We rent packaging and handling lines to food plants, and rebuild, truck and wash them between hires.
We want a servo motor with its drive built on, one for each axis, to be run by the line's central controller.

1. Quantity: 4,000 a year. The maker builds motors and small drives. Its toolroom makes no dies or moulds with sliding cores, and final assembly is by hand.
2. Output: 2.2 N m held at standstill, 8.7 N m peak, and 720 W at 6000 rpm, either way and without end stops.
3. Shaft load, at the middle of the shaft end: 730 N sideways at 1000 rpm or 400 N at 6000 rpm, with a fifth of that along the shaft, for 15,000 running hours.
4. Fit to our machines: 70 mm square flange, collar 60 j6 by 2.5 mm, four M5 screws on a circle of 75 or 82 mm. Shaft end 14 k6 by 30 mm, with a 5 x 5 x 20 key and an M5 centre hole.
5. Room: axes stand 80 mm apart. At most 290 mm behind the mounting face, 120 mm high from the flange's lower edge, and 5 kg.
6. Supply: a DC bus of 250 to 700 V, normally 540 V, fused centrally, and 24 V. These, earth, an enable signal and two Ethernet lines come in one cable. A second earth lead has an M4 lug.
7. Taking the enable away must remove the torque without software. The unit must survive its cable being pulled during peak braking.
8. It must know its angle within one turn at switch-on. Our axes are balanced and need no holding without power.
9. IP65, in still air up to 40 °C.
10. It hangs by its flange alone and must take 10 g shocks on the truck. Loose spares must arrive with a clean, unmarked shaft end.
11. Our workshop must be able to change failed electronics in 20 minutes without disturbing the shaft's angle setting. Status must be readable from outside.

# The design

**What the shaft asks**

At 6000 rpm, 720 W is 720 / 628 = 1.15 N m, so standstill and peak torque size the iron. A geared motor loses at once: with 3:1 it would have to turn at 18,000 rpm. I drive the shaft directly.

The flange limits the diameter, so torque must come from length. I take a 63 mm stator with a 31 mm bore, 99 mm long. Shear at the bore is 2.2 / (2π × 0.0155² × 0.099) = 15 kPa at stall and 58 kPa at peak. With 66 mm of iron the same slots would carry half as much current again, and each millimetre of copper would lose 2.25 times the heat. Without a fan I keep 99 mm.

Nine teeth carry one coil each, against six poles. That pair cogs every 20°, so the magnets stand in three rows, each turned 6.7° from the last. A magnet weighs 7.2 g and pulls outward with about 0.0072 × 628² × 0.0133 = 38 N, which is light work for glue and a 0.2 mm glass bandage. The bandage clears the stator by 0.45 mm.

The stator's flux turns at 300 Hz. Eddy loss goes with the square of sheet thickness, so I use 0.35 mm M270-35A there. The rotor's flux stands nearly still, and 0.5 mm M400-50A will do.

For the bearings, 730 N acts 15 mm ahead of the mounting face. The front bearing's middle is 25.5 mm behind that face and the rear one's 176 mm, so the front one carries 730 × 191 / 150.5 = 926 N. A 6202 rated at 8.06 kN would last (8060 / 926)³ = 660 million turns, or 11,000 hours at 1000 rpm, which is too short. A 6203 at 9.95 kN gives 20,700 hours. With 400 N at 6000 rpm, 80 N of thrust and 40 N of spring preload bring its equivalent load to about 525 N, and its life to (9950 / 525)³ = 6800 million turns, or 18,900 hours. It is located both ways, since it also takes the 146 N along the shaft. The rear 6001 slides against a 40 N wave spring, so the shaft can grow with heat.

The 42CrMo4 shaft sees most bending at the front bearing: 730 × 40.5 / (π × 17³ / 32) = 61 MPa. The sharp shoulder there may treble it to 184 MPa, against some 450 MPa that this steel, quenched and tempered, stands in reversed bending. Taken as an 18 mm bar, it bows about 0.04 mm between its bearings, well inside the rotor gap.

**Where the drive goes**

The drive needs a box of about 70 x 190 x 27.5 mm. Behind the motor, the same volume on a 70 mm square is 75 mm long; with a 222 mm motor that makes 297 mm, over the limit before any plug. At the side it makes the unit 97.5 mm wide, and the axes are 80 mm apart. So it lies along the top. It starts 69 mm behind the mounting face, clear of the scoops where a key reaches the upper M5 screws.

Its rear end hangs 40 mm past the housing, and the cable socket sits under it, facing down. A rear-facing socket would put plug and cable bend behind the box. Facing down, its window also lies along the die's pull, so the tray needs no sliding core.

**Two warm bodies, one seal line**

I estimate 86 W of loss in the motor at 720 W, and 10 to 12 W in the drive. The motor's heat must leave by flange and housing, and not through the electronics. So the drive stands on 1.3 mm washers with silicone foam between; five washers are glass-epoxy, and the sixth is steel because it carries the earth. The power module presses on a pedestal in the tray through a pad 0.4 mm thick when squeezed: 0.0004 / (3 × 0.018 × 0.036) = 0.2 K/W, or 2.5 K at 12 W. A soft pad leads the control board's heat to the lid.

Water is kept out by a fluoroelastomer lip on a hardened 24 mm sleeve, which runs at 7.5 m/s at full speed, by O-rings at flange and rear cover, and by gaskets under the drive and at lid, socket and port. I estimate 20 W of drag in the lip seal, a real share of the losses.

**Housing and castings**

A die-cast housing 199 mm long would need draft in its bore: at 1° that is 3.5 mm on the radius, all to be cut away. An extrusion has none. I use 6063-T6, sawn and bored, with seats for flange, stator and rear shield in one line. The stator is shrunk in with 0.1 mm on the diameter. At the low end of tolerance that is 0.085 mm, and aluminium outgrows steel by 0.0007 mm a kelvin on 63 mm, so the grip lasts to about 135 °C. Two dowels in a keyway carry the torque beyond that.

Flange, rear shield, rear cover, tray and lid are A380 die castings with straight-pull dies. Most walls get 1.5° of draft outside and 3° inside; seats, O-ring grooves, threads, windows and most holes are cut afterwards. The volume means 1.12 million stator sheets a year, which calls for a progressive die. Insulators, port cover and shaft cap are moulded. The slot wedges have one section throughout and are cut from an extruded profile.

On the truck, 4.2 kg at 10 g is 412 N. Taken at half length, 110 mm behind the flange joint, that is 45 N m. The upper two of four M4 screws sit about 59 mm above the lower edge, so each sees about 400 N, small against some 3 kN of preload.

**Electronics and wiring**

The bridge is a bought 1200 V silicon carbide module. If the cable is pulled in peak braking, a cold motor's 9.7 N m at 6000 rpm is 6.1 kW. At 700 V that is 8.7 A into 3 µF, a rise of 2.9 V per microsecond. Software may be too late, so a comparator trips the bridge at 750 V and eight suppressors clamp the bus. The enable acts through two optocouplers: one shuts the module's own enable, the other cuts its gate lines. The processor can only read them.

The encoder is a bought single-turn absolute unit on a cone at the shaft's rear end. Its lead rises through the rear window. The phases pass through the front window in a blind-mate plug.

**Putting it together**

The stator is wound, impregnated and shrunk in. The rotor goes in with the flange, then come encoder and rear cover. The drive is built and tested in its tray, lowered on, and held by six screws that stay reachable beside the boards. To change it, the workshop takes off the lid's six screws and these six, lifts, and unplugs the encoder. Rear cover and encoder stay in place, so the angle setting stays.

**Check against the brief**

- Volume and tooling: met; no die or mould has a sliding core.
- 2.2 N m at stall: to be tested; I expect it at 3 A with magnets at 120 °C. The test must hold the angle where one phase carries the crest, 4.2 A, and twice its mean heat.
- 8.7 N m peak: to be tested hot. At 12 A I estimate 9 N m cold but only 8.3 N m hot, so I set the current limit to 13 A. At stall the hot motor gives 2.2 / 3 = 0.73 N m per ampere; at 12 A that would be 8.8 N m, of which saturation takes 0.5. If this loss grows with the cube of the current, 13 A gives 9.5 - 0.6 = 8.9 N m hot, and some 9.7 N m cold. The hot magnets and the hot bridge must be tested at it.
- 720 W at 6000 rpm: to be tested by a heat run. Full speed needs about 470 V, so 540 V serves, but at the low end of the bus range speed falls. At 250 V some 3200 rpm is left; does the buyer need full speed there, for nearly twice the current and a larger bridge?
- Shaft loads: met, 18,900 hours against 15,000 by calculation at the worse of the two; grease life to be tested.
- Flange and shaft end: met; 70 mm square, collar 60 j6 x 2.5, M5 slots from 75 to 82, shaft 14 k6 x 30 with 5 x 5 x 20 key and M5 centre hole.
- Room: met without the cable's plug, 70 of 80 mm wide, 259 of 290 mm long behind the face, 107.7 of 120 mm high over the port screw. Plug and cable bend have 52.7 mm from the socket's mouth down to the flange's lower edge, and must be chosen to fit.
- Mass: met, 4.2 of 5 kg.
- One cable and second earth: met; one socket takes bus, 24 V, earth, enable and both Ethernet lines, and the flange has an M4 stud.
- Enable: met in layout; fault behaviour to be tested.
- Pulled cable: to be tested. I expect under 1000 V, which passes the capacitor's 900 V rating briefly. Film capacitors commonly stand half as much again for some milliseconds, but this one's data sheet must confirm it before release.
- Angle at switch-on: met by the single-turn absolute encoder. There is no brake.
- IP65: to be tested. The flange is bare aluminium, so the buyer must name the cleaners before its finish is settled.
- 40 °C air: to be tested. I expect the drive's box near 80 °C, and at its parts' 85 °C limit on a thin, bare mounting plate, where it must lower its current. Metal that hot burns a hand, so a hot-surface label, 40 x 15 mm, sits on the flat rear of the lid, and the manual demands a guard against touch, and heat-proof gloves for work on the unit before it has cooled. The heat run, with hot neighbours 10 mm away, must find the smallest plate that keeps 2.2 N m, and the buyer be asked whether the machines have it.
- 10 g: met at the flange joint; boards to be tested.
- Shaft end in transit: a push-on cap covers it; to be tested.
- 20-minute change: to be timed on a hot unit, in gloves. Encoder work takes longer, since the encoder's plug cannot be reached until the drive is off, and a new encoder needs its angle set afresh. Does the buyer count it among the electronics? If so, it needs a keyed seat and a plug within reach from behind. A burnt winding means a new motor body.
- Status: met, four lights under a clear cover.

design.py (build123d, millimetres) builds the pieces and their assembly, and ends with product, the parts list, where each made piece names the folder of its shop programs. Part 1 of 3:

FILE: design.py
"""Integrated servo motor on a 70 mm flange: six poles, three stacks, 2.2 N m, 720 W at 6000 rpm, with its drive on its back."""
import math

from build123d import *


# ---- Motor. Its pieces have z along the shaft and y up; a size that ends in _AT is a station behind the flange face.
AXIS_HEIGHT = 35
OUTSIDE_DRAFT, INSIDE_DRAFT, CAST_R = 1.5, 3, 0.6  # die castings
LEAD_IN = 0.5
PRESS, KEY_PRESS, BOND_GAP = 0.02, 0.025, 0.03  # interference of sleeve and dowels, and of a key in a P9 keyway; play of the bonded seat of the rotor packs
SHRINK, SHIELD_SHRINK = 0.1, 0.05  # interference of stator and rear shield in the housing; the stator keeps its grip to 135 C
CLEAR = {3: 3.4, 4: 4.5}  # clearance holes for M3 and M4
PITCH = {3: 0.5, 4: 0.7, 5: 0.8}

# Flange, IEC 60072-1 type: collar 60 j6 x 2.5, slots for M5 from a circle of 75 to one of 82
FLANGE = 70
FLANGE_T, FLANGE_CORNER, FLANGE_SET_BACK, BULGE_R = 8, 4, 1, 10
COLLAR_D, COLLAR_H = 60, 2.5
RECESS_D, RECESS_AT = 52, 0.5
SLOT_W, SLOT_INNER, SLOT_OUTER = 5.5, 75, 82
HEAD_ROOM = 8.8  # grooves in the neck take the heads of ISO 4762 M5 screws, which go in on the 82 and slide in to the 75
TIE_CIRCLE, TIE_ANGLE, TIE_BORE, TIE_SINK = 69, 56, 7.5, 4.3
NECK_AT = 20  # where the flange meets the housing
SPIGOT_AT, SPIGOT_PLAY = 26, 0.03
# All seals and gaskets, and the thermal pad, are drawn at their free thickness, into what squeezes them
RING_CORD, RING_SINK, RING_GROOVE_W = 1.5, 1.15, 2.1  # O-rings and their grooves
FLANGE_RING_BORE, FLANGE_GROOVE_AT = 60.3, 22  # a ring of 60, as its groove stretches it
HUB_D, HUB_AT = 47, 37.5
CORE_D, CORE_AT, CORE_RIB, STUD_RIB, LOBE_CORE = 58, 4, 3, 6, 3.8  # pockets between hub and neck
LIP_D, LIP_T = 36, 1.5  # shoulder between seal and bearing
STUD_AT, STUD_SPOT, STUD_SPOT_DEPTH, STUD_L, STUD_IN, STUD_THREAD = 5.8, 10, 0.5, 18, 6.5, 8
LABEL_D, LABEL_T, LABEL_X, LABEL_AT = 11.5, 0.1, 11.5, 10.5

# Section of neck, housing and rear cover: a round body with tangent flanks, and reliefs for the mounting screws
FLANK_ANGLE = 11
RELIEF, RELIEF_R, LOBE_R = 23.2, 4, 3
KEEL_HALF, CROWN_HALF, LOBE_TOP = 16, 18, 30.5
DECK, DECK_EDGE = 38.4, 0.6  # flat top of the housing, above the axis
FLANK_TIP = FLANGE / 2 / math.cos(math.radians(FLANK_ANGLE))
WALL_X = FLANK_TIP - RELIEF * math.tan(math.radians(FLANK_ANGLE))

# Housing
HOUSING_END_AT = 219
RAW_BORE = 59  # as extruded
SCOOP_AT, SCOOP_R = 55.5, 8
BLOCK_CHAMFER, SCOOP_CHAMFER, SCOOP_CHAMFER_AT = 3.2, 1.3, 51  # the block's front edge; the outer edge of each scoop's floor, and where it runs out
WINDOW_W, WINDOW_L, WINDOW_R, WINDOWS_AT = 26, 11, 3.5, (164.5, 205.5)  # for the phase plug and the encoder lead
TIE_THREAD, TRAY_THREAD, COVER_THREAD = 11, 9.5, 8.5  # depths
DOWEL_D, DOWEL_L, DOWEL_TIP, DOWELS_AT = 4, 8, 30.2, (80, 136, 178)  # ISO 2338, down through the deck: two key the stator and the last one the rear shield
STATOR_KEYWAY, SHIELD_KEYWAY = (4.1, 30), (4.3, 29.6)  # width, and floor above the axis

# Stator: nine teeth, class F, three coils of 52 turns a phase, in star; 3.3 ohm, 16 mH and 51 V per 1000 rpm between phases
# It gives 2.2 N m at 3 A rms with the magnets at 120 C, and 8.7 N m at its limit of 13 A rms, 18 A crest (9.7 cold, 8.9 hot); 6000 rpm needs a bus of 470 V.
SHEET, STACKS, SHEETS_A_STACK = 0.5, 3, 66
STACK_L = SHEET * SHEETS_A_STACK
ACTIVE_AT, ACTIVE_L = 49, STACKS * STACK_L
ACTIVE_END_AT = ACTIVE_AT + ACTIVE_L
STATOR_SHEET, STATOR_SHEETS = 0.35, 281  # thinner than the rotor's sheets, since their flux turns at 300 Hz
STATOR_PITCH = (ACTIVE_L - STATOR_SHEET) / (STATOR_SHEETS - 1)  # a sheet and its bonding varnish
STATOR_D, STATOR_BORE, TEETH, FIRST_TOOTH = 63, 31, 9, 90
TOOTH_W, SHOE_BACK, SLOT_FLOOR, SLOT_APEX, SLOT_R = 6.2, 17.5, 27.4, 28.2, 0.3
SLOT_MOUTH, SLOT_THROAT = 2.4, 3  # the mouth widens toward the slot, and so holds its wedge
LINER_T, LINER_OUT, LINER_TIP = 0.2, 3, 15.7  # the liner's cuff stands out of the iron at each end, and its tails line the mouth down to that radius: 3 from wire to iron
WEDGE_WEB, WEDGE_PLAY = 1.7, 0.02
COIL_IN, COIL_OUT, COIL_W, COIL_GAP = SHOE_BACK + LINER_T, SLOT_FLOOR - LINER_T, TOOTH_W + 2 * LINER_T, 0.95  # two gaps are the way of the winding needle
SADDLE_R, SADDLE_CORE, INSULATOR_DRAFT = 1.2, (7.6, 3, 2.6), 0.6
SADDLE_H = LINER_OUT + SADDLE_R
INNER_CHEEK, OUTER_CHEEK = (1.1, 8.8, 7), (1.8, 17, 10.5)  # thickness, width, height
PEG_D, PEG_H, PEG_SLOT = 1.5, 2.6, 1.6
PEG_R = SLOT_FLOOR + OUTER_CHEEK[0] / 2
SENSOR, SENSOR_R, SENSOR_PITCH = (4, 1.75, 8), 25.5, 2
BOARD_T = 1.6
LINK_RING_D, LINK_RING_BORE, LINK_RING_AT = 59, 33, ACTIVE_END_AT + OUTER_CHEEK[2]
COIL_PAD_R, COIL_PAD_ANGLE = 18.6, 9  # the start and the end of each coil come through the ring to either side of its tooth
PHASE_SOCKET, PHASE_SOCKET_TOP = (22.6, 7, 8.8), 27.5  # on the ring, with its mouth under the front window
PHASE_PLUG, PHASE_PLUG_IN = (21, 5), 5.5
PHASE_PINS = (-9, -3.5, 2, 7.2, 9.2)  # three phases and the thermistor
PHASE_PADS = [(1.9, 2.4, 1.3)] * 3 + [(1.4, 1.4, 0.8)] * 2  # width, length and hole; they leave 3.5 of creepage

# Rotor: six poles in three staggered rows, 0.62 kg cm2 with its shaft
POLES, STAGGER = 6, 6.7
CORE_OD, RIB_W, RIB_H = 23.6, 1, 0.6
PACK_KEY, PACK_NOTCH = (3, 16, 1.8), (3.05, 1.4)  # DIN 6885 A 3 x 3 x 16 under each pack: width, length, depth of its keyway; the pack's notch lies under the middle of a magnet
MAGNET_T, MAGNET_EDGE, MAGNET_ARC, MAGNET_L, GLUE_GAP = 3, 1.2, 54, 32.6, 0.03
BANDAGE_T, BANDAGE_BORE = 0.2, 29.7
BALANCE_D, BALANCE_T = BANDAGE_BORE - 0.1, 3

# Bearings and seal
SEAL_AT, SEAL_W, SEAL_LIP_D, SEAL_SQUEEZE, SEAL_PRESS, SLEEVE_D = 11, 7, 27.6, 0.1, 0.09, 24  # DIN 3760 24 x 40 x 7
FRONT_BEARING, FRONT_RACE, FRONT_BEARING_AT = (17, 40, 12), 24.4, SEAL_AT + SEAL_W + LIP_T  # 6203: bore, outside, width; 20,000 hours at the rated load
REAR_BEARING, REAR_RACE, REAR_BEARING_AT = (12, 28, 8), 17.1, 172  # 6001
SHAFT_CLIP_T, SHAFT_CLIP_GROOVE, SHAFT_CLIP_SLOT = 1, 16.2, 1.1  # DIN 471 17 x 1
BORE_CLIP_T, BORE_CLIP_GROOVE, BORE_CLIP_SLOT = 1.75, 42.5, 1.85  # DIN 472 40 x 1.75
BORE_CLIP_AT = FRONT_BEARING_AT + FRONT_BEARING[2]
WAVE_OD, WAVE_ID, WAVE_T, WAVE_H = 27.6, 23, 0.3, 1.4  # drawn as fitted, where it gives 40 N; 3.4 high when free

# Shaft: end 14 k6 x 30 with a key DIN 6885 A 5 x 5 x 20 and a centre hole DIN 332 M5
END_D, END_L = 14, 30
END_KEY = (5, 20, 3)  # width, length, depth of its keyway
CENTRE_THREAD = 12.5
SHOULDER_D, SEAT_D, TAIL_D, SHAFT_END_AT = 22, 18, 16, 182
SEAT_AT, SEAT_END_AT = ACTIVE_AT - BALANCE_T, ACTIVE_END_AT + BALANCE_T + 1
TAPER_D, TAPER_TIP, TAPER_L, TAPER_THREAD = 8, 6, 6, 16  # 1:3 cone for the encoder

# Shipping cap
CAP_D, CAP_L, CAP_WALL, CAP_BRIM_D, CAP_BRIM_T, CAP_DRAFT = 16.3, 31.5, 1, 23, 1.2, 0.55
CAP_RIB_W, CAP_RIB_H, CAP_RIB_L = 7.5, 10.4, 29.5

# Rear shield, encoder and rear cover
SHIELD_D, SHIELD_T, SHIELD_HOLE, SHIELD_SLIDE = 62, 12.5, 20, 0.04  # the shrink fit takes back part of the bearing's play
SHIELD_CORE, SHIELD_RIB, SHIELD_WEB, SHIELD_PILOT = (35, 55), 8, 3, (61.7, 3.5)
SHIELD_END_AT = REAR_BEARING_AT + SHIELD_T
ENCODER_D, ENCODER_L, ENCODER_STAND, ENCODER_EARS, ENCODER_FOOT = 36, 26, 2, 46, 7
ENCODER_LEAF = (37.5, 44, 0.3)  # bore, outside and thickness of its stator coupling, which gives 0.5 each way along the shaft with 2 N
ENCODER_SOCKET = (3, 27.3)  # middle of its mouth
ENCODER_HUB, ENCODER_SCREW_AT = 11, 188
COVER_T, COVER_SPIGOT_D, COVER_SPIGOT_H, COVER_RIM, COVER_RING_BORE, COVER_GROOVE_D = 3, 58.4, 2, 2.5, 60, 63.4
COVER_TOP_SCREW = (27.5, 32)

# ---- Drive. Its pieces have their origin on the seam between tray and lid, in the middle of the front edge; y runs to the rear.
DRIVE_AT, SEAM_HEIGHT = 69, 85
DRIVE_W, DRIVE_L, DRIVE_CORNER = 70, 190, 2
ROOM_HALF, ROOM_FRONT, ROOM_REAR, ROOM_R = 30, 15, 185, 2.5
WAIST_HALF, WAIST, TAIL_HALF, TAIL, BOSS_R = 20, (111, 127), 22, 176, 5  # the room's way round the lid screws
NOSE_POCKETS = [(0, 32), (-29.4, 5.5), (29.4, 5.5)]  # middle and width
NOSE_POCKET_Y, NOSE_POCKET_L = 6.3, 6.5
FRONT_SCREW, MIDDLE_SCREW, REAR_SCREW = (22, 8.5), (27, 119), (30, 185)
LID_GROOVE_IN, LID_GROOVE_W, LID_GROOVE_DEPTH, LID_SEAL_W, LID_SEAL_H = 1.5, 2, 1.5, 1.3, 1.9

# Tray
BARRIER_T, BARRIER_GAP, BARRIER_WASHER = 2, 1.3, (4.3, 7)  # the foam's free thickness, and the washers that stop it: thickness, bore and outside
GROMMET_WALL, GROMMET_BRIM, GROMMET_BRIM_T, GROMMET_UP, GROMMET_DOWN = 1, 2, 1.5, 5, 9
TRAY_BOTTOM = AXIS_HEIGHT + DECK + BARRIER_GAP - SEAM_HEIGHT
TRAY_STEP, TRAY_INSET, TRAY_WALL = -3, 0.3, 2.6
OVERHANG_Y, OVERHANG_BOTTOM = 150, -7
TRAY_FLOOR, OVERHANG_FLOOR = TRAY_BOTTOM + TRAY_WALL, OVERHANG_BOTTOM + TRAY_WALL
SKIRT_IN, SKIRT_H = 31.8, 3
BOSS_T, BOSS_CORES = 5.8, [(7, 9)] * 2 + [(7, 12)] * 2
TRAY_SCREW_X, TRAY_SCREW_Y = 24.5, (37, 105.5, 132.5)  # beside the boards, so that the finished drive goes on and comes off whole
BOND_SPOT, BOND_SPOT_DEPTH = 8.5, 0.3  # bare seat of the one that earths the housing
POST_D, POST_X, POST_Y, POST_THREAD = 7, 24, (23, 52, 142), 6
BRIDGE, BRIDGE_Y, BRIDGE_SCREWS, BRIDGE_LEGS = (22.7, 36, 3.1), 57, 32, 1.3  # DIP 36 x 23 power module
BRIDGE_ROW = 13.65
BRIDGE_SIGNAL_PINS = [-16.4 + 5.6 * k + 1.6 * n for k in range(3) for n in range(2)] + [0.4 + 1.6 * k for k in range(11)]
BRIDGE_POWER_PINS = [4.7 * (3 - k) for k in range(7)]
PAD_T, PAD_GAP, PAD_W, PEDESTAL = 0.5, 0.4, 22, (18, 42)  # the pedestal keeps 3 from the module's legs
FILM_T, FILM_W = 0.5, 37
SOCKET_Y, SOCKET_FACE, SOCKET_FLANGE, SOCKET_SCREWS = 168, -11.3, (46, 24, 3), (37, 12)
SOCKET_WINDOW, SOCKET_BODY, SOCKET_PITCH, SOCKET_BOSS_TOP = (25, 13), (28, 17, 18), 7.5, -1.5
SOCKET_TOP, SOCKET_MOUTH, SOCKET_ROW, SOCKET_SHROUD = 4, 11, 3, (3.8, 5.4, 10)
SOCKET_GASKET, SOCKET_GASKET_GAP, SOCKET_BULGE, SOCKET_THREAD = (30.6, 18.6, 1), 0.8, 1, 6.2
EARTH_BOSS, EARTH_BOSS_D, EARTH_CORE, EARTH_THREAD = (SOCKET_SCREWS[0] / 2, SOCKET_Y), 9, 2.8, 6.5

# Lid
LID_H, LID_ROOF, LID_EDGE = 17.2, 3.5, 1
NOSE_Y, SHOULDER_R, BAND_Y, BAND_R, BAND_W = 49, 165, 45, 230, 43
LEAN_Y, LEAN_Z, LEAN_TOP = 122, 6.7, 32.6
NOTCH_X, NOTCH_Y, NOTCH_R, LEDGE = 25.5, 180.5, 4.5, 4.5
VAULT, VAULT_ROOF = (37, 27), 2.8  # the room rises under the band, over the bus capacitor
LID_BORE, FRONT_SEAT = 8.4, 10
FLUTE_W, FLUTE_PITCH, FLUTE_DEPTH, FLUTE_Y, FLUTE_BREAK, FLUTE_BREAK_DEPTH = 6, 8, 1.3, (84, 170), (119, 134), 0.25
RIDGE_X, RIDGE_H, RIDGE_Y, RIDGE_RAMP, RIDGE_SCALLOP = (20, 25.5), 0.8, (54, 158), 6, 6.8
HEAT_LABEL, HEAT_LABEL_Y = (40, 15), 179  # on the flat behind the flutes, between the notches

# Port cover; places on it are given from its middle
PORT_Y, PORT, PORT_CORNER, PORT_WALL, PORT_ROOM = 65, (39, 28, 3.1), 2.5, 1.3, 1.3
PORT_SEAL_W, PORT_SEAL_T, PORT_SEAL_PLAY = 2.4, 3, 0.2
PORT_GROOVE, PORT_RELIEF = 0.6, 0.3  # the seal's groove in the lid; inside the seal the cover is solid but for this relief
PORT_SCREW, PORT_BOSS_D, PORT_BOSS_H = (-4, -2), 6.5, 1.2
SEALING_WASHER, SEALING_GAP = (3.1, 5.8, 0.8), 0.64  # bore, outside, free thickness; sunk under the screw's head
LIGHTS = [(-12.5, -2), (-12.5, -6.8), (8, -6.8), (12.8, -6.8)]
DOME_D, DOME_H, PIPE_D, PIPE_L, PIPE_HOLE = 3.2, 1.1, 2.2, 6.2, 2.8
OPTION_WINDOW, OPTION_R, OPTION_AT = (12, 6.5), 2.2, (6, 4)

# Boards and plugs
BOARD_HALF, BOARD_R, BOARD_HOLE = 28.5, 1.5, 3.2
POWER_Y, POWER_Z, SPACER_L = (17, 146.5), -1, 8
CONTROL_Y, CONTROL_Z = (47, 159), POWER_Z + BOARD_T + SPACER_L
POWER_TOP = POWER_Z + BOARD_T
SCREW_BAYS = [(20, 32.5, 41.5, 1.5), (18.5, 101, 137, 4)]  # a driver's way to the tray screws: inner edge, front, rear, corner
ENCODER_NOTCH, DRIVER_HOLE = (-9, 8, 137.3), 6.5  # the notch: its x, width and front end
PEDESTAL_TOP = POWER_Z - BRIDGE_LEGS - BRIDGE[2] - PAD_GAP
CAPACITOR, CAPACITOR_Y = (31.5, 20, 11), 27.3
POWER_HEADER, POWER_PITCH, PLUG_OUT = (13.5, 8.5, 5.6), 7.5, 5
SIGNAL_PITCH, SIGNAL_DEPTH, SIGNAL_H, SIGNAL_OUT = 1.25, 5, 4.25, 3
BUS_HEADER, SIGNAL_HEADER, ENCODER_HEADER = (8, POWER_Y[1]), (-16.5, CONTROL_Y[1] - 0.8), (21, CONTROL_Y[1] - 0.8)  # middles of their mouths
STACKER, STACKER_WAYS, STACKER_AT = (3.4, 6.9, 2.5), 5, (-14.2, 108.5)
GAP_PAD, GAP_PAD_AT = (22, 22, 4), (-5, 119)  # on the Ethernet switch; it leads the control board's heat to the lid

PAN_HEAD = {3: (5.6, 2.4), 4: (8, 3.1)}  # ISO 7045: across, high
BUTTON_HEAD = ((7.6, 2.2, 1.8), (2.5, 1.3))  # ISO 7380 M4: head and key
NUT_H, WASHER_T, TOOTHED_T = 3.2, 0.8, 0.6  # M4
LUG_W, LUG_T, LUG_REACH, LUG_TUBE, LUG_BORE, LUG_BARREL = 8, 1.6, 14, 4.2, 2.6, 7  # ring terminal for M4 and 2.5 mm2

LOW = (Align.CENTER, Align.CENTER, Align.MIN)
HIGH = (Align.CENTER, Align.CENTER, Align.MAX)


def polar(radius, angle):
    return radius * math.cos(math.radians(angle)), radius * math.sin(math.radians(angle))


def both(*spots):
    """Each place, and its twin on the other side."""
    return [(side * x, y) for x, y in spots for side in (-1, 1)]


def at_z(z, spots):
    return [(x, y, z) for x, y in spots]


TIES = [polar(TIE_CIRCLE / 2, TIE_ANGLE + 90 * k) for k in range(4)]
COVER_SCREWS = both(COVER_TOP_SCREW, polar(TIE_CIRCLE / 2, -TIE_ANGLE))
ENCODER_SCREWS = both((ENCODER_EARS / 2, 0))
TOOTH_ANGLES = [FIRST_TOOTH + 360 / TEETH * k for k in range(TEETH)]
SLOT_ANGLES = [angle - 180 / TEETH for angle in TOOTH_ANGLES]
SLOT_COS, SLOT_SIN = polar(1, 180 / TEETH)
THROAT_R = (SHOE_BACK - SLOT_THROAT / 2 * SLOT_SIN) / SLOT_COS
ROW_ANGLES = [(row - 1) * STAGGER for row in range(STACKS)]
ROWS_AT = [ACTIVE_AT + (row + 0.5) * STACK_L for row in range(STACKS)]
PACK_SEAT = SEAT_D - BOND_GAP
TRAY_SCREWS = both(*[(TRAY_SCREW_X, y) for y in TRAY_SCREW_Y])
*INSULATED_SCREWS, BOND_SCREW = TRAY_SCREWS
POSTS = both(*[(POST_X, y) for y in POST_Y])
SPACERS = POSTS[2:]
LID_SCREWS = both(FRONT_SCREW, MIDDLE_SCREW, REAR_SCREW)
BRIDGE_HOLES = [(0, BRIDGE_Y + side * BRIDGE_SCREWS / 2) for side in (-1, 1)]
SOCKET_HOLES = both(*[(SOCKET_SCREWS[0] / 2, SOCKET_Y + side * SOCKET_SCREWS[1] / 2) for side in (-1, 1)])
WINDOWS = [(0, station - DRIVE_AT) for station in WINDOWS_AT]
LID_LIGHTS = [(x, PORT_Y + y) for x, y in LIGHTS]
LID_PORT_SCREW = (PORT_SCREW[0], PORT_Y + PORT_SCREW[1])
LID_OPTION = (OPTION_AT[0], PORT_Y + OPTION_AT[1])


# ---- Outlines that several pieces share
def rounded(corners, grow=0.0):
    """A closed outline from (x, y, corner radius), listed anticlockwise, and grown all round by so much."""
    grown = []
    for before, (x, y, radius), after in zip(corners[-1:] + corners, corners, corners[1:] + corners[:1]):
        a, b = Vector(y - before[1], before[0] - x).normalized(), Vector(after[1] - y, x - after[0]).normalized()
        grown.append((Vector(x, y) + (a + b) * (grow / (1 + a.dot(b))), radius and radius + math.copysign(1, a.cross(b).Z) * grow))
    with BuildSketch() as outline:
        with BuildLine():
            FilletPolyline([spot for spot, radius in grown], radius=[radius for spot, radius in grown], close=True)
        make_face()
    return outline.face()


def symmetric(right):
    """All corners of an outline, from those of its right half, bottom to top."""
    return right + [(-x, y, radius) for x, y, radius in reversed(right)]


def oblong(x, y, width, length, radius):
    return [(x + across, y + along, radius) for across, along, radius in symmetric([(width / 2, -length / 2, radius), (width / 2, length / 2, radius)])]


def drafted(corners, start, end, draft, grow=0.0):
    """A wall from z = start to end that draws in by its draft."""
    with BuildPart() as wall:
        loft([Pos(Z=start) * rounded(corners, grow), Pos(Z=end) * rounded(corners, grow - abs(end - start) * math.tan(math.radians(draft)))], ruled=True)
    return wall.part


def turned(points):
    """The half section of a round piece, from (diameter, z)."""
    with BuildSketch(Plane.XZ) as section:
        with BuildLine():
            Polyline([(d / 2, z) for d, z in points], close=True)
        make_face()
    return section.sketch


def pockets(inner, outer, ribs):
    """A ring of cored pockets between ribs, given as (angle, width)."""
    with BuildSketch() as ring:
        Circle(outer / 2)
        Circle(inner / 2, mode=Mode.SUBTRACT)
        for angle, width in ribs:
            Rectangle(outer, width, rotation=angle, align=(Align.MIN, Align.CENTER), mode=Mode.SUBTRACT)
        fillet(ring.vertices(), 2)
    return ring.sketch


BELLY = [(KEEL_HALF, -FLANGE / 2, LOBE_R), (RELIEF, -LOBE_TOP, LOBE_R), (RELIEF, -RELIEF, RELIEF_R), (WALL_X, -RELIEF, LOBE_R), (FLANK_TIP, 0, FLANGE / 2)]
BODY = symmetric(BELLY + [(WALL_X, RELIEF, 2 * LOBE_R), (WALL_X, DECK - DECK_EDGE, 0), (WALL_X - DECK_EDGE, DECK, 0)])
NECK = symmetric(BELLY + [(WALL_X, RELIEF, LOBE_R / 2), (RELIEF, RELIEF, RELIEF_R), (RELIEF, LOBE_TOP + 1, LOBE_R), (CROWN_HALF, FLANGE / 2, LOBE_R)])
PLATE_X = FLANGE / 2 - FLANGE_SET_BACK
BULGE = (FLANK_TIP - PLATE_X) / math.tan(math.radians(FLANK_ANGLE))  # the round body runs through the plate's sides
PLATE = symmetric([(PLATE_X, -FLANGE / 2, FLANGE_CORNER), (PLATE_X, -BULGE, BULGE_R), (FLANK_TIP, 0, FLANGE / 2), (PLATE_X, BULGE, BULGE_R), (PLATE_X, FLANGE / 2, FLANGE_CORNER)])
CASE = oblong(0, DRIVE_L / 2, DRIVE_W, DRIVE_L, DRIVE_CORNER)
ROOM = symmetric([(ROOM_HALF, ROOM_FRONT, ROOM_R), (ROOM_HALF, WAIST[0], ROOM_R), (WAIST_HALF, WAIST[0], BOSS_R), (WAIST_HALF, WAIST[1], BOSS_R),
                  (ROOM_HALF, WAIST[1], ROOM_R), (ROOM_HALF, TAIL, ROOM_R), (TAIL_HALF, TAIL, BOSS_R), (TAIL_HALF, ROOM_REAR, ROOM_R)])
HOLLOWS = [ROOM] + [oblong(x, NOSE_POCKET_Y, width, NOSE_POCKET_L, 2) for x, width in NOSE_POCKETS]


# ---- Motor: fixed pieces
def flange_blank():
    """Plate and neck as the die forms them, 1 over length; the die parts at the back of the plate."""
    with BuildPart() as blank:
        add(drafted(PLATE, FLANGE_T, -1, OUTSIDE_DRAFT))
        add(drafted(NECK, FLANGE_T, NECK_AT + 1, 1))
        with BuildSketch(Plane.XY.offset(-1)) as slots:
            with PolarLocations((SLOT_INNER + SLOT_OUTER) / 4, 4, start_angle=45):
                SlotCenterToCenter((SLOT_OUTER - SLOT_INNER) / 2, SLOT_W + 0.5)
        extrude(amount=FLANGE_T + 1, taper=OUTSIDE_DRAFT, mode=Mode.SUBTRACT)
        with BuildSketch(Plane.XY.offset(FLANGE_T)):
            with PolarLocations(SLOT_INNER / 2, 4, start_angle=45):
                Circle(HEAD_ROOM / 2)
        extrude(amount=NECK_AT + 1 - FLANGE_T, taper=-1, mode=Mode.SUBTRACT)
    return blank.part


def flange_cores():
    with BuildPart() as cores:
        ring = pockets(HUB_D, CORE_D, [(0, CORE_RIB), (90, STUD_RIB), (180, CORE_RIB), (270, CORE_RIB)])
        extrude(ring.moved(Pos(Z=SPIGOT_AT + 1)), CORE_AT - SPIGOT_AT - 1, taper=2)
        fillet(cores.edges().group_by(Axis.Z)[0], CAST_R)
        with Locations(*[(-x, y, NECK_AT + 1) for x, y in TIES]):  # the lobes that have no screw
            Cone(LOBE_CORE / 2 - 0.4, LOBE_CORE / 2, NECK_AT + 1 - CORE_AT, align=HIGH)
    return cores.part


def make_flange():
    seat, spigot, groove = FRONT_BEARING[1], STATOR_D - SPIGOT_PLAY, STATOR_D - 2 * RING_SINK
    with BuildPart() as flange:
        add(flange_blank())
        Box(2 * FLANGE, 2 * FLANGE, NECK_AT, align=LOW, mode=Mode.INTERSECT)
        revolve(turned([(0, -COLLAR_H), (COLLAR_D - 2 * LEAD_IN, -COLLAR_H), (COLLAR_D, LEAD_IN - COLLAR_H), (COLLAR_D, NECK_AT), (spigot, NECK_AT),
                        (spigot, FLANGE_GROOVE_AT), (groove, FLANGE_GROOVE_AT), (groove, FLANGE_GROOVE_AT + RING_GROOVE_W), (spigot, FLANGE_GROOVE_AT + RING_GROOVE_W),
                        (spigot, SPIGOT_AT - LEAD_IN), (spigot - 2 * LEAD_IN, SPIGOT_AT), (HUB_D - 1, SPIGOT_AT), (HUB_D - 1, HUB_AT), (0, HUB_AT)]))
        add(flange_cores(), mode=Mode.SUBTRACT)
        revolve(turned([(0, -COLLAR_H), (RECESS_D, -COLLAR_H), (RECESS_D, RECESS_AT), (seat + 2 * LEAD_IN, RECESS_AT), (seat, RECESS_AT + LEAD_IN),
                        (seat, FRONT_BEARING_AT - LIP_T), (LIP_D, FRONT_BEARING_AT - LIP_T), (LIP_D, FRONT_BEARING_AT), (seat, FRONT_BEARING_AT),
                        (seat, BORE_CLIP_AT), (BORE_CLIP_GROOVE, BORE_CLIP_AT), (BORE_CLIP_GROOVE, BORE_CLIP_AT + BORE_CLIP_SLOT), (seat, BORE_CLIP_AT + BORE_CLIP_SLOT),
                        (seat, HUB_AT - LEAD_IN), (seat + 2 * LEAD_IN, HUB_AT), (0, HUB_AT)]), mode=Mode.SUBTRACT)
        with Locations(*TIES):
            Cylinder(TIE_BORE / 2, TIE_SINK, align=LOW, mode=Mode.SUBTRACT)
            Cylinder(CLEAR[4] / 2, NECK_AT, align=LOW, mode=Mode.SUBTRACT)
        with Locations(Plane((0, FLANGE / 2 - STUD_SPOT_DEPTH, STUD_AT), z_dir=(0, 1, 0))):  # bare seat and thread of the earth stud
            Cylinder(STUD_SPOT / 2, 1, align=LOW, mode=Mode.SUBTRACT)
            Cylinder(2, STUD_THREAD, align=HIGH, mode=Mode.SUBTRACT)
    return flange.part


def housing_bore():
    # (diameter, station): the seats of flange, stator and rear shield, all in line
    return [(STATOR_D + 2 * LEAD_IN, NECK_AT), (STATOR_D, NECK_AT + 2 * LEAD_IN), (STATOR_D, ACTIVE_END_AT), (SHIELD_D, ACTIVE_END_AT + LEAD_IN),
            (SHIELD_D, SHIELD_END_AT), (RAW_BORE, SHIELD_END_AT)]


def make_housing():
    scoop_middles = both((RELIEF + 2 * SCOOP_R, SCOOP_AT / 2))
    with BuildPart() as housing:
        extrude(Pos(Z=NECK_AT) * rounded(BODY), HOUSING_END_AT - NECK_AT, dir=(0, 0, 1))
        revolve(turned([(0, NECK_AT), *housing_bore(), (RAW_BORE, HOUSING_END_AT), (0, HOUSING_END_AT)]), mode=Mode.SUBTRACT)
        with BuildPart(mode=Mode.SUBTRACT) as scoops:  # room for the upper mounting screws and their key
            with BuildSketch(Plane.XZ.offset(-RELIEF)):
                with Locations(*scoop_middles):
                    RectangleRounded(4 * SCOOP_R, SCOOP_AT, SCOOP_R)
            extrude(amount=-DECK)
            fillet(scoops.edges().group_by(Axis.Y)[0], RELIEF_R)
        with BuildSketch(Plane.XZ.offset(-DECK)):  # the chamfer of the deck runs on round the scoops
            with Locations(*scoop_middles):
                RectangleRounded(4 * SCOOP_R + 2 * DECK_EDGE, SCOOP_AT + 2 * DECK_EDGE, SCOOP_R + DECK_EDGE)
        extrude(amount=2 * DECK_EDGE, taper=45, mode=Mode.SUBTRACT)
        with BuildSketch(Plane.XZ.offset(-RELIEF - RELIEF_R / 4)):  # and their floors have one on the outer edge
            with Locations(*both((WALL_X + 0.6, SCOOP_CHAMFER_AT / 2))):
                SlotCenterToCenter(SCOOP_CHAMFER_AT, 2 * (SCOOP_CHAMFER + 0.6 + RELIEF_R / 4), rotation=90)
        extrude(amount=SCOOP_CHAMFER + 0.5 + RELIEF_R / 4, taper=45, mode=Mode.SUBTRACT)
        with BuildSketch(Plane.YZ):
            Polygon((DECK - BLOCK_CHAMFER, NECK_AT), (DECK, NECK_AT), (DECK, NECK_AT + BLOCK_CHAMFER), align=None)
        extrude(amount=FLANGE / 2, both=True, mode=Mode.SUBTRACT)
        with BuildSketch(Plane.XZ.offset(-DECK)):
            with Locations(*[(0, station) for station in WINDOWS_AT]):
                RectangleRounded(WINDOW_W, WINDOW_L, WINDOW_R)
        extrude(amount=DECK / 2, mode=Mode.SUBTRACT)
        with Locations(*[Plane((x, DECK, DRIVE_AT + y), z_dir=(0, 1, 0)) for x, y in TRAY_SCREWS]):
            Cylinder(2, TRAY_THREAD, align=HIGH, mode=Mode.SUBTRACT)
        with Locations(*[Plane((0, DECK, station), z_dir=(0, 1, 0)) for station in DOWELS_AT]):
            Cylinder((DOWEL_D - PRESS) / 2, DECK / 2, align=HIGH, mode=Mode.SUBTRACT)
        with Locations(*at_z(NECK_AT, TIES)):
            Cylinder(2, TIE_THREAD, align=LOW, mode=Mode.SUBTRACT)
        with Locations(*at_z(HOUSING_END_AT, COVER_SCREWS)):
            Cylinder(1.5, COVER_THREAD, align=HIGH, mode=Mode.SUBTRACT)
    return housing.part


def shield_cores():
    with BuildPart() as cores:
        extrude(pockets(*SHIELD_CORE, [(90 * k, SHIELD_RIB) for k in range(4)]).moved(Pos(Z=-1)), SHIELD_T - SHIELD_WEB + 1, taper=INSIDE_DRAFT)
        fillet(cores.edges().group_by(Axis.Z)[-1], CAST_R)
    return cores.part


def make_rear_shield():
    # shrunk into the housing, and clocked by a dowel; the rear bearing slides in its seat against the wave spring
    outside, seat, floor = SHIELD_D + SHIELD_SHRINK, REAR_BEARING[1] + SHIELD_SLIDE, REAR_BEARING[2] + WAVE_H
    pilot, pilot_l = SHIELD_PILOT
    with BuildPart() as shield:
        revolve(turned([(seat + 2 * LEAD_IN, 0), (outside, 0), (outside, SHIELD_T - pilot_l), (pilot, SHIELD_T - pilot_l + LEAD_IN), (pilot, SHIELD_T - LEAD_IN),
                        (pilot - 2 * LEAD_IN, SHIELD_T), (SHIELD_HOLE, SHIELD_T), (SHIELD_HOLE, floor), (seat, floor), (seat, LEAD_IN)]))
        add(shield_cores(), mode=Mode.SUBTRACT)
        with Locations(*ENCODER_SCREWS):
            Cylinder(1.5, SHIELD_T, align=LOW, mode=Mode.SUBTRACT)
        with Locations((0, SHIELD_KEYWAY[1])):
            Box(SHIELD_KEYWAY[0], DOWEL_D, SHIELD_T, align=(Align.CENTER, Align.MIN, Align.MIN), mode=Mode.SUBTRACT)
    return shield.part


def cover_casting(stock=0.0):
    """The cover as the die forms it, with that stock on its seat."""
    with BuildPart() as casting:
        add(drafted(BODY, -stock, COVER_T, INSIDE_DRAFT))
        fillet(casting.edges().group_by(Axis.Z)[-1], 0.5)
        Cone(COVER_SPIGOT_D / 2 - 0.1, COVER_SPIGOT_D / 2, COVER_SPIGOT_H, align=HIGH)
        with BuildPart(mode=Mode.SUBTRACT) as hollow:
            Cone(COVER_SPIGOT_D / 2 - COVER_RIM + 0.2, COVER_SPIGOT_D / 2 - COVER_RIM, COVER_SPIGOT_H, align=HIGH)
            fillet(hollow.edges().sort_by(Axis.Z)[-1], CAST_R)
        with Locations(*at_z(COVER_T, COVER_SCREWS)):
            Cone(CLEAR[3] / 2, CLEAR[3] / 2 + 0.15, COVER_T + stock, align=HIGH, mode=Mode.SUBTRACT)
    return casting.part


def make_rear_cover():
    with BuildPart() as cover:
        add(cover_casting())
        with BuildSketch():
            Circle(COVER_GROOVE_D / 2)
            Circle(COVER_SPIGOT_D / 2, mode=Mode.SUBTRACT)
        extrude(amount=RING_SINK, mode=Mode.SUBTRACT)
    return cover.part


def slot_outline(inset=0.0):
    """A winding slot about +x, between two parallel teeth; its floor and its shoes stand square to them, and its mouth starts inside the bore."""
    flank = [(along * SLOT_COS + TOOTH_W / 2 * SLOT_SIN, along * SLOT_SIN - TOOTH_W / 2 * SLOT_COS) for along in (SHOE_BACK, SLOT_FLOOR)]
    side = [(THROAT_R, SLOT_THROAT / 2), *flank, (SLOT_APEX, (SLOT_FLOOR - SLOT_APEX * SLOT_COS) / SLOT_SIN)]
    upper = [(STATOR_BORE / 2 - 0.5, SLOT_MOUTH / 2, 0), *[(x, y, 0 if inset else SLOT_R) for x, y in side]]
    return rounded([(x, -y, radius) for x, y, radius in upper] + upper[::-1], -inset)


def stator_keyway():
    with BuildSketch() as keyway:
        with Locations((0, STATOR_KEYWAY[1])):
            RectangleRounded(STATOR_KEYWAY[0], 2.5, SLOT_R, align=(Align.CENTER, Align.MIN))
    return keyway.sketch


def make_stator_lamination():
    with BuildPart() as lamination:
        with BuildSketch():
            Circle((STATOR_D + SHRINK) / 2)
            Circle(STATOR_BORE / 2, mode=Mode.SUBTRACT)
            with PolarLocations(0, TEETH, start_angle=SLOT_ANGLES[0]):
                add(slot_outline(), mode=Mode.SUBTRACT)
            add(stator_keyway(), mode=Mode.SUBTRACT)
        extrude(amount=STATOR_SHEET)
    return lamination.part


def make_slot_liner():
    with BuildPart() as liner:
        with BuildSketch():
            add(slot_outline())
            add(slot_outline(LINER_T), mode=Mode.SUBTRACT)
            Rectangle(2 * LINER_TIP, STATOR_BORE, mode=Mode.SUBTRACT)
        extrude(amount=ACTIVE_L + 2 * LINER_OUT)
    return liner.part


def wedge_section():
    """Its head shuts the lined mouth, and its web parts the two phases that share the slot."""
    with BuildSketch() as section:
        add(slot_outline(LINER_T + WEDGE_PLAY))
        with Locations((LINER_TIP, 0)):
            Rectangle(THROAT_R - LINER_TIP, SLOT_THROAT, align=(Align.MIN, Align.CENTER), mode=Mode.INTERSECT)
            Rectangle(SLOT_APEX - LINER_T - WEDGE_PLAY - LINER_TIP, WEDGE_WEB, align=(Align.MIN, Align.CENTER))
    return section.sketch


def make_slot_wedge():
    with BuildPart() as wedge:
        extrude(wedge_section(), ACTIVE_L, dir=(0, 0, 1))
    return wedge.part


def make_tooth_insulator():
    """Sits on the end of a tooth, which points along +x, between the cuffs of two liners; the coil is wound over its saddle, between its cheeks."""
    middle = ((COIL_IN + COIL_OUT) / 2, 0)
    with BuildPart() as insulator:
        with BuildSketch():
            with Locations(middle):
                Rectangle(SLOT_FLOOR - SHOE_BACK + 1, TOOTH_W)
        extrude(amount=SADDLE_H, taper=INSULATOR_DRAFT)
        fillet(insulator.edges().filter_by(Axis.X).group_by(Axis.Z)[-1], SADDLE_R)
        for x, (thick, wide, high) in ((SHOE_BACK - INNER_CHEEK[0] / 2, INNER_CHEEK), (PEG_R, OUTER_CHEEK)):
            with BuildSketch():
                with Locations((x, 0)):
                    RectangleRounded(thick, wide, 0.3)
            extrude(amount=high, taper=INSULATOR_DRAFT)
        with Locations((PEG_R, 0, OUTER_CHEEK[2])):
            Cone(PEG_D / 2, PEG_D / 2 - 0.1, PEG_H, align=LOW)
        with BuildPart(mode=Mode.SUBTRACT) as core:
            with BuildSketch():
                with Locations(middle):
                    RectangleRounded(*SADDLE_CORE[:2], 0.8)
            extrude(amount=SADDLE_CORE[2], taper=2)
            fillet(core.edges().group_by(Axis.Z)[-1], 0.4)
    return insulator.part


def coil_build(radius):
    """How thick the winding lies on the tooth at that radius: up to the needle's way, or to the back of the slot."""
    return min(radius * SLOT_SIN / SLOT_COS - COIL_GAP, (SLOT_APEX - LINER_T - radius * SLOT_COS) / SLOT_SIN) - COIL_W / 2


def make_coil():
    # 52 turns of 0.71 wire round one tooth, as their room of 36.7 mm2 a side, which they fill to 69% with the enamel
    length, thickest = ACTIVE_L + 2 * SADDLE_H, (SLOT_APEX - LINER_T + COIL_GAP * SLOT_SIN) * SLOT_COS
    with BuildPart() as coil:
        for radius in (COIL_IN, thickest, COIL_OUT):
            build = coil_build(radius)
            with BuildSketch(Plane.YZ.offset(radius)):
                RectangleRounded(COIL_W + 2 * build, length + 2 * build, SADDLE_R + build)
        loft(ruled=True)
        with BuildSketch(Plane.YZ.offset(COIL_IN)):
            RectangleRounded(COIL_W, length, SADDLE_R)
        extrude(amount=COIL_OUT - COIL_IN, mode=Mode.SUBTRACT)
    return coil.part


def make_winding_sensor():
    with BuildPart() as sensor:
        Box(*SENSOR, align=LOW)
    return sensor.part


def make_connection_ring():
    """Joins the coils in threes, makes the star point and carries the phase socket."""
    with BuildPart() as ring:
        with BuildSketch():
            Circle(LINK_RING_D / 2)
            Circle(LINK_RING_BORE / 2, mode=Mode.SUBTRACT)
            with PolarLocations(PEG_R + PEG_SLOT, TEETH, start_angle=FIRST_TOOTH):
                SlotCenterToCenter(2 * PEG_SLOT, PEG_SLOT, mode=Mode.SUBTRACT)
        extrude(amount=BOARD_T)
    return ring.part


# ---- Motor: turning pieces
def shaft_profile():
    """(diameter, station) along the outside, from the front end to the rear."""
    front, rear, seat, c = FRONT_BEARING[0], REAR_BEARING[0], PACK_SEAT, LEAD_IN
    return [(END_D - 2 * c, -END_L), (END_D, c - END_L), (END_D, 0), (front - 2 * c, 0), (front, c), (front, BORE_CLIP_AT), (SHOULDER_D, BORE_CLIP_AT),
            (SHOULDER_D, SEAT_AT), (seat, SEAT_AT), (seat, SEAT_END_AT), (TAIL_D, SEAT_END_AT + 3), (TAIL_D, REAR_BEARING_AT), (rear, REAR_BEARING_AT),
            (rear, SHAFT_END_AT - c), (rear - 2 * c, SHAFT_END_AT)]


def keyways():
    """(key, diameter, station, turn from straight up): the one in the shaft end, and three that set the stagger of the packs."""
    return [(END_KEY, END_D, -END_L / 2, 0), *[(PACK_KEY, PACK_SEAT, station, angle) for station, angle in zip(ROWS_AT, ROW_ANGLES)]]


def make_shaft():
    taper_end = SHAFT_END_AT - TAPER_L - 1
    with BuildPart() as shaft:
        revolve(turned([(0, CENTRE_THREAD - END_L), (5, CENTRE_THREAD - END_L), (5, 1.5 - END_L), (8, -END_L), *shaft_profile(), (TAPER_D, SHAFT_END_AT),
                        (TAPER_TIP, SHAFT_END_AT - TAPER_L), (TAPER_TIP, taper_end), (4, taper_end), (4, SHAFT_END_AT - TAPER_THREAD), (0, SHAFT_END_AT - TAPER_THREAD)]))
        with BuildSketch(Plane.XY.offset(SEAL_AT)):
            Circle(SHOULDER_D / 2)
            Circle(SHAFT_CLIP_GROOVE / 2, mode=Mode.SUBTRACT)
        extrude(amount=-SHAFT_CLIP_SLOT, mode=Mode.SUBTRACT)
        for (width, length, depth), d, station, angle in keyways():
            with BuildSketch(Plane.XZ.rotated((0, 0, angle)).offset(-d / 2)):
                with Locations((0, station)):
                    SlotOverall(length, width - KEY_PRESS, rotation=90)
            extrude(amount=depth, mode=Mode.SUBTRACT)
    return shaft.part


def rotor_outline():
    with BuildSketch() as outline:
        Circle(CORE_OD / 2)
        with PolarLocations(CORE_OD / 2, POLES):  # ribs that place the magnets
            RectangleRounded(2 * RIB_H, RIB_W, 0.25)
        Circle(SEAT_D / 2, mode=Mode.SUBTRACT)
        RectangleRounded(PACK_NOTCH[0], SEAT_D / 2 + PACK_NOTCH[1], 0.25, align=(Align.CENTER, Align.MIN), mode=Mode.SUBTRACT)
    return outline.sketch


def make_rotor_lamination():
    with BuildPart() as lamination:
        extrude(rotor_outline(), SHEET, dir=(0, 0, 1))
    return lamination.part


def make_magnet():
    """Thick in the middle and thin at the edges, for a sinusoidal field."""
    inner, half = CORE_OD / 2 + GLUE_GAP, MAGNET_ARC / 2
    with BuildPart() as magnet:
        with BuildSketch():
            with BuildLine():
                under = ThreePointArc(polar(inner, -half), (inner, 0), polar(inner, half))
                over = ThreePointArc(polar(inner + MAGNET_EDGE, -half), (inner + MAGNET_T, 0), polar(inner + MAGNET_EDGE, half))
                Line(under @ 0, over @ 0)
                Line(under @ 1, over @ 1)
            make_face()
        extrude(amount=MAGNET_L / 2, both=True)
    return magnet.part


def make_bandage():
    length = ACTIVE_L + 2 * BALANCE_T
    with BuildPart() as bandage:
        Cylinder(BANDAGE_BORE / 2 + BANDAGE_T, length, align=LOW)
        Cylinder(BANDAGE_BORE / 2, length, align=LOW, mode=Mode.SUBTRACT)
    return bandage.part


def make_balance_ring():
    with BuildPart() as ring:
        Cylinder(BALANCE_D / 2, BALANCE_T, align=LOW)
        Cylinder(SEAT_D / 2, BALANCE_T, align=LOW, mode=Mode.SUBTRACT)
        chamfer(ring.edges().filter_by(GeomType.CIRCLE), 0.3)
    return ring.part


def make_seal_sleeve():
    """The hard track of the shaft seal; it spaces the bearing from its circlip."""
    length = FRONT_BEARING_AT - SEAL_AT
    with BuildPart() as sleeve:
        Cylinder(SLEEVE_D / 2, length, align=LOW)
        Cylinder((FRONT_BEARING[0] - PRESS) / 2, length, align=LOW, mode=Mode.SUBTRACT)
        chamfer(sleeve.edges().filter_by(GeomType.CIRCLE), 0.3)
    return sleeve.part


def cap_form(inset):
    """The cap's outside, or with its wall as inset the room in it; z runs from the brim to the closed end."""
    with BuildPart() as form:
        with BuildSketch():
            Circle(CAP_D / 2 - inset)
        extrude(amount=CAP_L - inset * 1.3, taper=CAP_DRAFT)
        fillet(form.edges().sort_by(Axis.Z)[-1], 1.6 - inset * 1.3)
        with BuildSketch():
            with Locations((0, (CAP_RIB_H - inset) / 2)):
                RectangleRounded(CAP_RIB_W - 2 * inset, CAP_RIB_H - inset, 1.2 - inset)
        extrude(amount=CAP_RIB_L - inset, taper=CAP_DRAFT)
    return form.part


def make_shaft_cap():
    with BuildPart() as cap:
        Cylinder(CAP_BRIM_D / 2, CAP_BRIM_T, align=LOW)
        add(cap_form(0))
        fillet(cap.faces().filter_by_position(Axis.Z, CAP_BRIM_T, CAP_BRIM_T).filter_by(Plane.XY)[0].inner_wires()[0].edges(), 0.3)
        add(cap_form(CAP_WALL), mode=Mode.SUBTRACT)
    return cap.part

# ---- Drive
def tray_casting(stock=0.0):
    """The tray as the die forms it, with that stock on the faces that are milled; the die parts at the step in its sides."""
    with BuildPart() as tray:
        add(drafted(CASE, TRAY_STEP, stock, OUTSIDE_DRAFT))
        add(drafted(CASE, TRAY_STEP, TRAY_BOTTOM - SKIRT_H, OUTSIDE_DRAFT, -TRAY_INSET))
        with BuildSketch(Plane.YZ):  # the shallow rear end
            Polygon((OVERHANG_Y - 0.5, TRAY_BOTTOM - SKIRT_H), (DRIVE_L, TRAY_BOTTOM - SKIRT_H), (DRIVE_L, OVERHANG_BOTTOM), (OVERHANG_Y, OVERHANG_BOTTOM), align=None)
        extrude(amount=DRIVE_W / 2, both=True, mode=Mode.SUBTRACT)
        with BuildSketch(Plane.XZ):  # the bed between the skirts
            Polygon((-SKIRT_IN - 0.2, TRAY_BOTTOM - SKIRT_H), (SKIRT_IN + 0.2, TRAY_BOTTOM - SKIRT_H), (SKIRT_IN, TRAY_BOTTOM - stock), (-SKIRT_IN, TRAY_BOTTOM - stock), align=None)
        extrude(amount=-DRIVE_L, mode=Mode.SUBTRACT)
        add(drafted(oblong(0, SOCKET_Y, *SOCKET_FLANGE[:2], 3), OVERHANG_BOTTOM, SOCKET_FACE - stock, INSIDE_DRAFT, 0.5))
        with BuildPart(mode=Mode.SUBTRACT) as rooms:
            add([drafted(hollow, 1, TRAY_FLOOR, INSIDE_DRAFT) for hollow in HOLLOWS])
            fillet(rooms.edges().group_by(Axis.Z)[0], CAST_R)
            with BuildSketch(Plane.YZ):
                Polygon((OVERHANG_Y - TRAY_WALL - 1, TRAY_FLOOR), (DRIVE_L, TRAY_FLOOR), (DRIVE_L, OVERHANG_FLOOR), (OVERHANG_Y - TRAY_WALL, OVERHANG_FLOOR), align=None)
            extrude(amount=DRIVE_W / 2, both=True, mode=Mode.SUBTRACT)
            add(drafted(oblong(0, SOCKET_Y, *SOCKET_WINDOW, WINDOW_R), OVERHANG_FLOOR, SOCKET_FACE + TRAY_WALL, INSIDE_DRAFT, -0.5))
        for (x, y), size in zip(LID_SCREWS, BOSS_CORES):  # cored from below, under the threads of the lid screws
            add(drafted(oblong(x, y, *size, 3), TRAY_BOTTOM - 1, -BOSS_T, INSIDE_DRAFT), mode=Mode.SUBTRACT)
        with BuildPart(mode=Mode.SUBTRACT):  # the groove of the lid seal widens from its floor
            add(drafted(ROOM, -LID_GROOVE_DEPTH, 1, -INSIDE_DRAFT, LID_GROOVE_IN + LID_GROOVE_W))
            add(drafted(ROOM, -LID_GROOVE_DEPTH, 1, INSIDE_DRAFT, LID_GROOVE_IN), mode=Mode.SUBTRACT)
        for spots, foot, top in ((POSTS, TRAY_FLOOR, POWER_Z + stock), (SOCKET_HOLES, OVERHANG_FLOOR, SOCKET_BOSS_TOP)):
            with Locations(*at_z(foot, spots)):
                Cone(POST_D / 2 + 0.3, POST_D / 2 - 0.1, top - foot, align=LOW)
        with Locations((*EARTH_BOSS, POWER_Z + stock)):
            Cone(EARTH_BOSS_D / 2 + 0.2, EARTH_BOSS_D / 2, POWER_Z + stock - OVERHANG_FLOOR, align=HIGH)
            Cone(EARTH_CORE / 2 - 0.2, EARTH_CORE / 2, EARTH_THREAD + stock, align=HIGH, mode=Mode.SUBTRACT)
        add(drafted(oblong(0, BRIDGE_Y, *PEDESTAL, 2), TRAY_FLOOR, PEDESTAL_TOP + stock, INSIDE_DRAFT))
    return tray.part


def make_tray():
    with BuildPart() as tray:
        add(tray_casting())
        with BuildSketch():
            with Locations(*WINDOWS):
                RectangleRounded(WINDOW_W, WINDOW_L, WINDOW_R)
            with Locations((0, SOCKET_Y)):
                RectangleRounded(*SOCKET_WINDOW, WINDOW_R)
            with Locations(*TRAY_SCREWS):
                Circle(CLEAR[4] / 2)
            with Locations(*LID_SCREWS):
                Circle(2)
            with Locations(*BRIDGE_HOLES):
                Circle(1.5)
        extrude(amount=SOCKET_FACE, mode=Mode.SUBTRACT)
        with Locations(*at_z(POWER_Z, POSTS)):
            Cylinder(1.5, POST_THREAD, align=HIGH, mode=Mode.SUBTRACT)
        with Locations(*at_z(SOCKET_FACE, SOCKET_HOLES)):
            Cylinder(1.5, SOCKET_THREAD, align=LOW, mode=Mode.SUBTRACT)
        with Locations((*EARTH_BOSS, POWER_Z)):  # tapped hole for the screw of the earth lug
            Cylinder(2, EARTH_THREAD, align=HIGH, mode=Mode.SUBTRACT)
        with Locations((*BOND_SCREW, TRAY_FLOOR)):
            Cylinder(BOND_SPOT / 2, 2 * BOND_SPOT_DEPTH, mode=Mode.SUBTRACT)
    return tray.part


def roof_profile(top, start, radius):
    """The lid from the side: level at the rear, and curving down to the nose from start."""
    with BuildSketch(Plane.YZ) as side:
        with BuildLine():
            nose = TangentArc((start, top), (-1, top - radius + math.sqrt(radius**2 - (start + 1) ** 2)), tangent=(-1, 0))
            Polyline(nose @ 1, (-1, -2), (DRIVE_L + 1, -2), (DRIVE_L + 1, top), nose @ 0)
        make_face()
    return side.sketch


def port_seal_outline(play=0.0):
    """The port seal, or with play on both sides its groove."""
    length, width = (size - 2 * (PORT_WALL + PORT_SEAL_PLAY) for size in PORT[:2])
    with BuildSketch() as outline:
        RectangleRounded(length + 2 * play, width + 2 * play, 1.2 + play)
        RectangleRounded(length - 2 * (PORT_SEAL_W + play), width - 2 * (PORT_SEAL_W + play), 1 - play, mode=Mode.SUBTRACT)
    return outline.sketch


def lid_skin():
    """The outside of the lid, solid."""
    foot = DRIVE_W / 2 - LEAN_Z * math.tan(math.radians(OUTSIDE_DRAFT))
    with BuildPart() as skin:
        add(drafted(CASE, 0, LID_H + 1, OUTSIDE_DRAFT))
        extrude(roof_profile(LID_H, NOSE_Y, SHOULDER_R), DRIVE_W, both=True, mode=Mode.INTERSECT)
        with BuildPart(mode=Mode.SUBTRACT):  # the rear flanks lean in
            for y, z in ((LEAN_Y - 2, None), (LEAN_Y + 1, LEAN_TOP), (DRIVE_L + 1, LEAN_TOP)):
                with BuildSketch(Plane.XZ.offset(-y)):
                    Polygon((foot, LEAN_Z), (DRIVE_W, LEAN_Z), (DRIVE_W, LID_H), (z or foot, LID_H), align=None)
            loft(ruled=True)
            mirror(about=Plane.YZ)
        for x, y in both((NOTCH_X + 10, NOTCH_Y + 10)):  # notches for the rear screws
            add(drafted(oblong(x, y, 20, 20, NOTCH_R), LEDGE, LID_H + 1, -2), mode=Mode.SUBTRACT)
        top = [face for face in skin.faces() if face.normal_at().Z > 0.9 and face.center().Z > LEAN_Z + 1]
        rim = [edge for face in top for edge in face.edges() if abs(edge.center().Y - NOSE_Y) > 0.01]
        fillet(rim, LID_EDGE)
        with BuildPart() as band:  # the middle of the nose stays higher than its shoulders
            add(drafted(oblong(0, NOSE_Y / 2 + 2, DRIVE_W, NOSE_Y + 4, DRIVE_CORNER), 0, LID_H + 1, OUTSIDE_DRAFT))
            extrude(roof_profile(LID_H, BAND_Y, BAND_R), BAND_W / 2, both=True, mode=Mode.INTERSECT)
            fillet(band.faces().sort_by_distance((0, BAND_Y / 2, LID_H))[0].edges().filter_by(lambda edge: edge.center().Y < BAND_Y - 1), LID_EDGE)
        with BuildPart():  # a low ridge on each side of the flutes
            for y, high in ((RIDGE_Y[0], -0.1), (RIDGE_Y[0] + RIDGE_RAMP, RIDGE_H), (RIDGE_Y[1] - RIDGE_RAMP, RIDGE_H), (RIDGE_Y[1], -0.1)):
                with BuildSketch(Plane.XZ.offset(-y)):
                    with Locations((0, LID_H + high - RIDGE_H)):
                        Polygon((RIDGE_X[0], -1), (RIDGE_X[1] + 0.5, -1), (RIDGE_X[1], RIDGE_H), (RIDGE_X[0], -0.05), align=None)
            loft(ruled=True)
            with Locations((*MIDDLE_SCREW, LID_H)):  # scalloped round the middle screw
                Cone(RIDGE_SCALLOP - RIDGE_H / 2, RIDGE_SCALLOP + RIDGE_H / 2, 2 * RIDGE_H, mode=Mode.SUBTRACT)
            mirror(about=Plane.YZ)
        for k in range(-2, 3):
            banks = [FLUTE_Y] if abs(k) == 2 else [(FLUTE_Y[0], FLUTE_BREAK[0]), (FLUTE_BREAK[1], FLUTE_Y[1])]
            for (front, rear), depth in [(bank, FLUTE_DEPTH) for bank in banks] + [(FLUTE_Y, FLUTE_BREAK_DEPTH)] * (abs(k) < 2):
                with BuildSketch(Plane.XY.offset(LID_H)):
                    with Locations((k * FLUTE_PITCH, (front + rear) / 2)):
                        RectangleRounded(FLUTE_W, rear - front, 0.8)
                extrude(amount=-depth, taper=8, mode=Mode.SUBTRACT)
        for spots, seat in ((LID_SCREWS[:2], FRONT_SEAT), (LID_SCREWS[2:4], LEDGE)):
            with Locations(*at_z(seat, spots)):
                Cone(LID_BORE / 2, LID_BORE / 2 + 0.6, LID_H, align=LOW, mode=Mode.SUBTRACT)
        with BuildSketch(Plane.XY.offset(LID_H)):
            with Locations((0, PORT_Y)):
                add(port_seal_outline(PORT_SEAL_PLAY))
        extrude(amount=-PORT_GROOVE, mode=Mode.SUBTRACT)
    return skin.part


def lid_casting():
    ceiling = LID_H - LID_ROOF
    with BuildPart() as lid:
        add(lid_skin())
        with BuildPart(mode=Mode.SUBTRACT) as rooms:
            add([drafted(hollow, 0, LID_H, INSIDE_DRAFT) for hollow in HOLLOWS])
            extrude(roof_profile(ceiling, NOSE_Y, SHOULDER_R), DRIVE_W, both=True, mode=Mode.INTERSECT)
            fillet([edge for edge in rooms.edges() if min(end.Z for end in edge.vertices()) > 1 and abs(edge.center().X) + abs(edge.center().Y - NOSE_Y) > 0.01], CAST_R)
        with BuildPart(mode=Mode.SUBTRACT) as vault:
            add(drafted(oblong(0, ROOM_FRONT + VAULT[1] / 2, *VAULT, ROOM_R), 0, LID_H, INSIDE_DRAFT))
            extrude(roof_profile(LID_H - VAULT_ROOF, BAND_Y, BAND_R), DRIVE_W, both=True, mode=Mode.INTERSECT)
            fillet(vault.faces().sort_by(Axis.Z)[-1].edges(), CAST_R)
        with Locations((*LID_PORT_SCREW, ceiling)):
            Cone(PORT_BOSS_D / 2 - 0.2, PORT_BOSS_D / 2, PORT_BOSS_H, align=HIGH)
    return lid.part


def make_lid():
    with BuildPart() as lid:
        add(lid_casting())
        with BuildSketch():
            with Locations(*LID_SCREWS):
                Circle(CLEAR[4] / 2)
            with Locations(*LID_LIGHTS):
                Circle(PIPE_HOLE / 2)
            with Locations(LID_PORT_SCREW):
                Circle(1.5)
            with Locations(LID_OPTION):
                RectangleRounded(*OPTION_WINDOW, OPTION_R)
        extrude(amount=LID_H + 1, mode=Mode.SUBTRACT)
    return lid.part


def make_port_cover():
    """Clear, with a light pipe and a dome over each status light."""
    length, width, high = PORT
    with BuildPart() as cover:
        with BuildSketch():
            RectangleRounded(length, width, PORT_CORNER)
        extrude(amount=high, taper=2)
        fillet(cover.edges().group_by(Axis.Z)[-1], 0.6)
        with BuildSketch():
            RectangleRounded(length - 2 * PORT_WALL - 1, width - 2 * PORT_WALL - 1, PORT_CORNER - PORT_WALL)
            with Locations(PORT_SCREW):
                Circle(PORT_BOSS_D / 2, mode=Mode.SUBTRACT)
        extrude(amount=PORT_RELIEF, mode=Mode.SUBTRACT)
        extrude(port_seal_outline(PORT_SEAL_PLAY), PORT_ROOM, dir=(0, 0, 1), mode=Mode.SUBTRACT)
        fillet(cover.edges().filter_by_position(Axis.Z, PORT_ROOM - 0.01, PORT_ROOM + 0.01).filter_by(lambda edge: edge.bounding_box().size.Z < 0.01), 0.3)
        with Locations(*at_z(PORT_ROOM, LIGHTS)):
            Cone(PIPE_D / 2 - 0.12, PIPE_D / 2, PIPE_L, align=HIGH)
        ball = (DOME_D**2 / 4 + DOME_H**2) / (2 * DOME_H)
        with BuildPart():
            with Locations(*at_z(high + DOME_H - ball, LIGHTS)):
                Sphere(ball)
            split(bisect_by=Plane.XY.offset(high))
        with Locations(PORT_SCREW):
            Cone(CLEAR[3] / 2 + 0.05, CLEAR[3] / 2 - 0.05, high, align=LOW, mode=Mode.SUBTRACT)
        with Locations((*PORT_SCREW, high)):
            Cylinder(SEALING_WASHER[1] / 2 + 0.15, SEALING_GAP, align=HIGH, mode=Mode.SUBTRACT)
        with Locations((0, -width / 2, 0)):  # a notch to lift it by
            Box(3, 1, 1, align=LOW, mode=Mode.SUBTRACT)
    return cover.part


def make_port_seal():
    """Soft closed-cell silicone foam, squeezed by a third under one screw."""
    with BuildPart() as seal:
        extrude(port_seal_outline(), PORT_SEAL_T, dir=(0, 0, 1))
    return seal.part
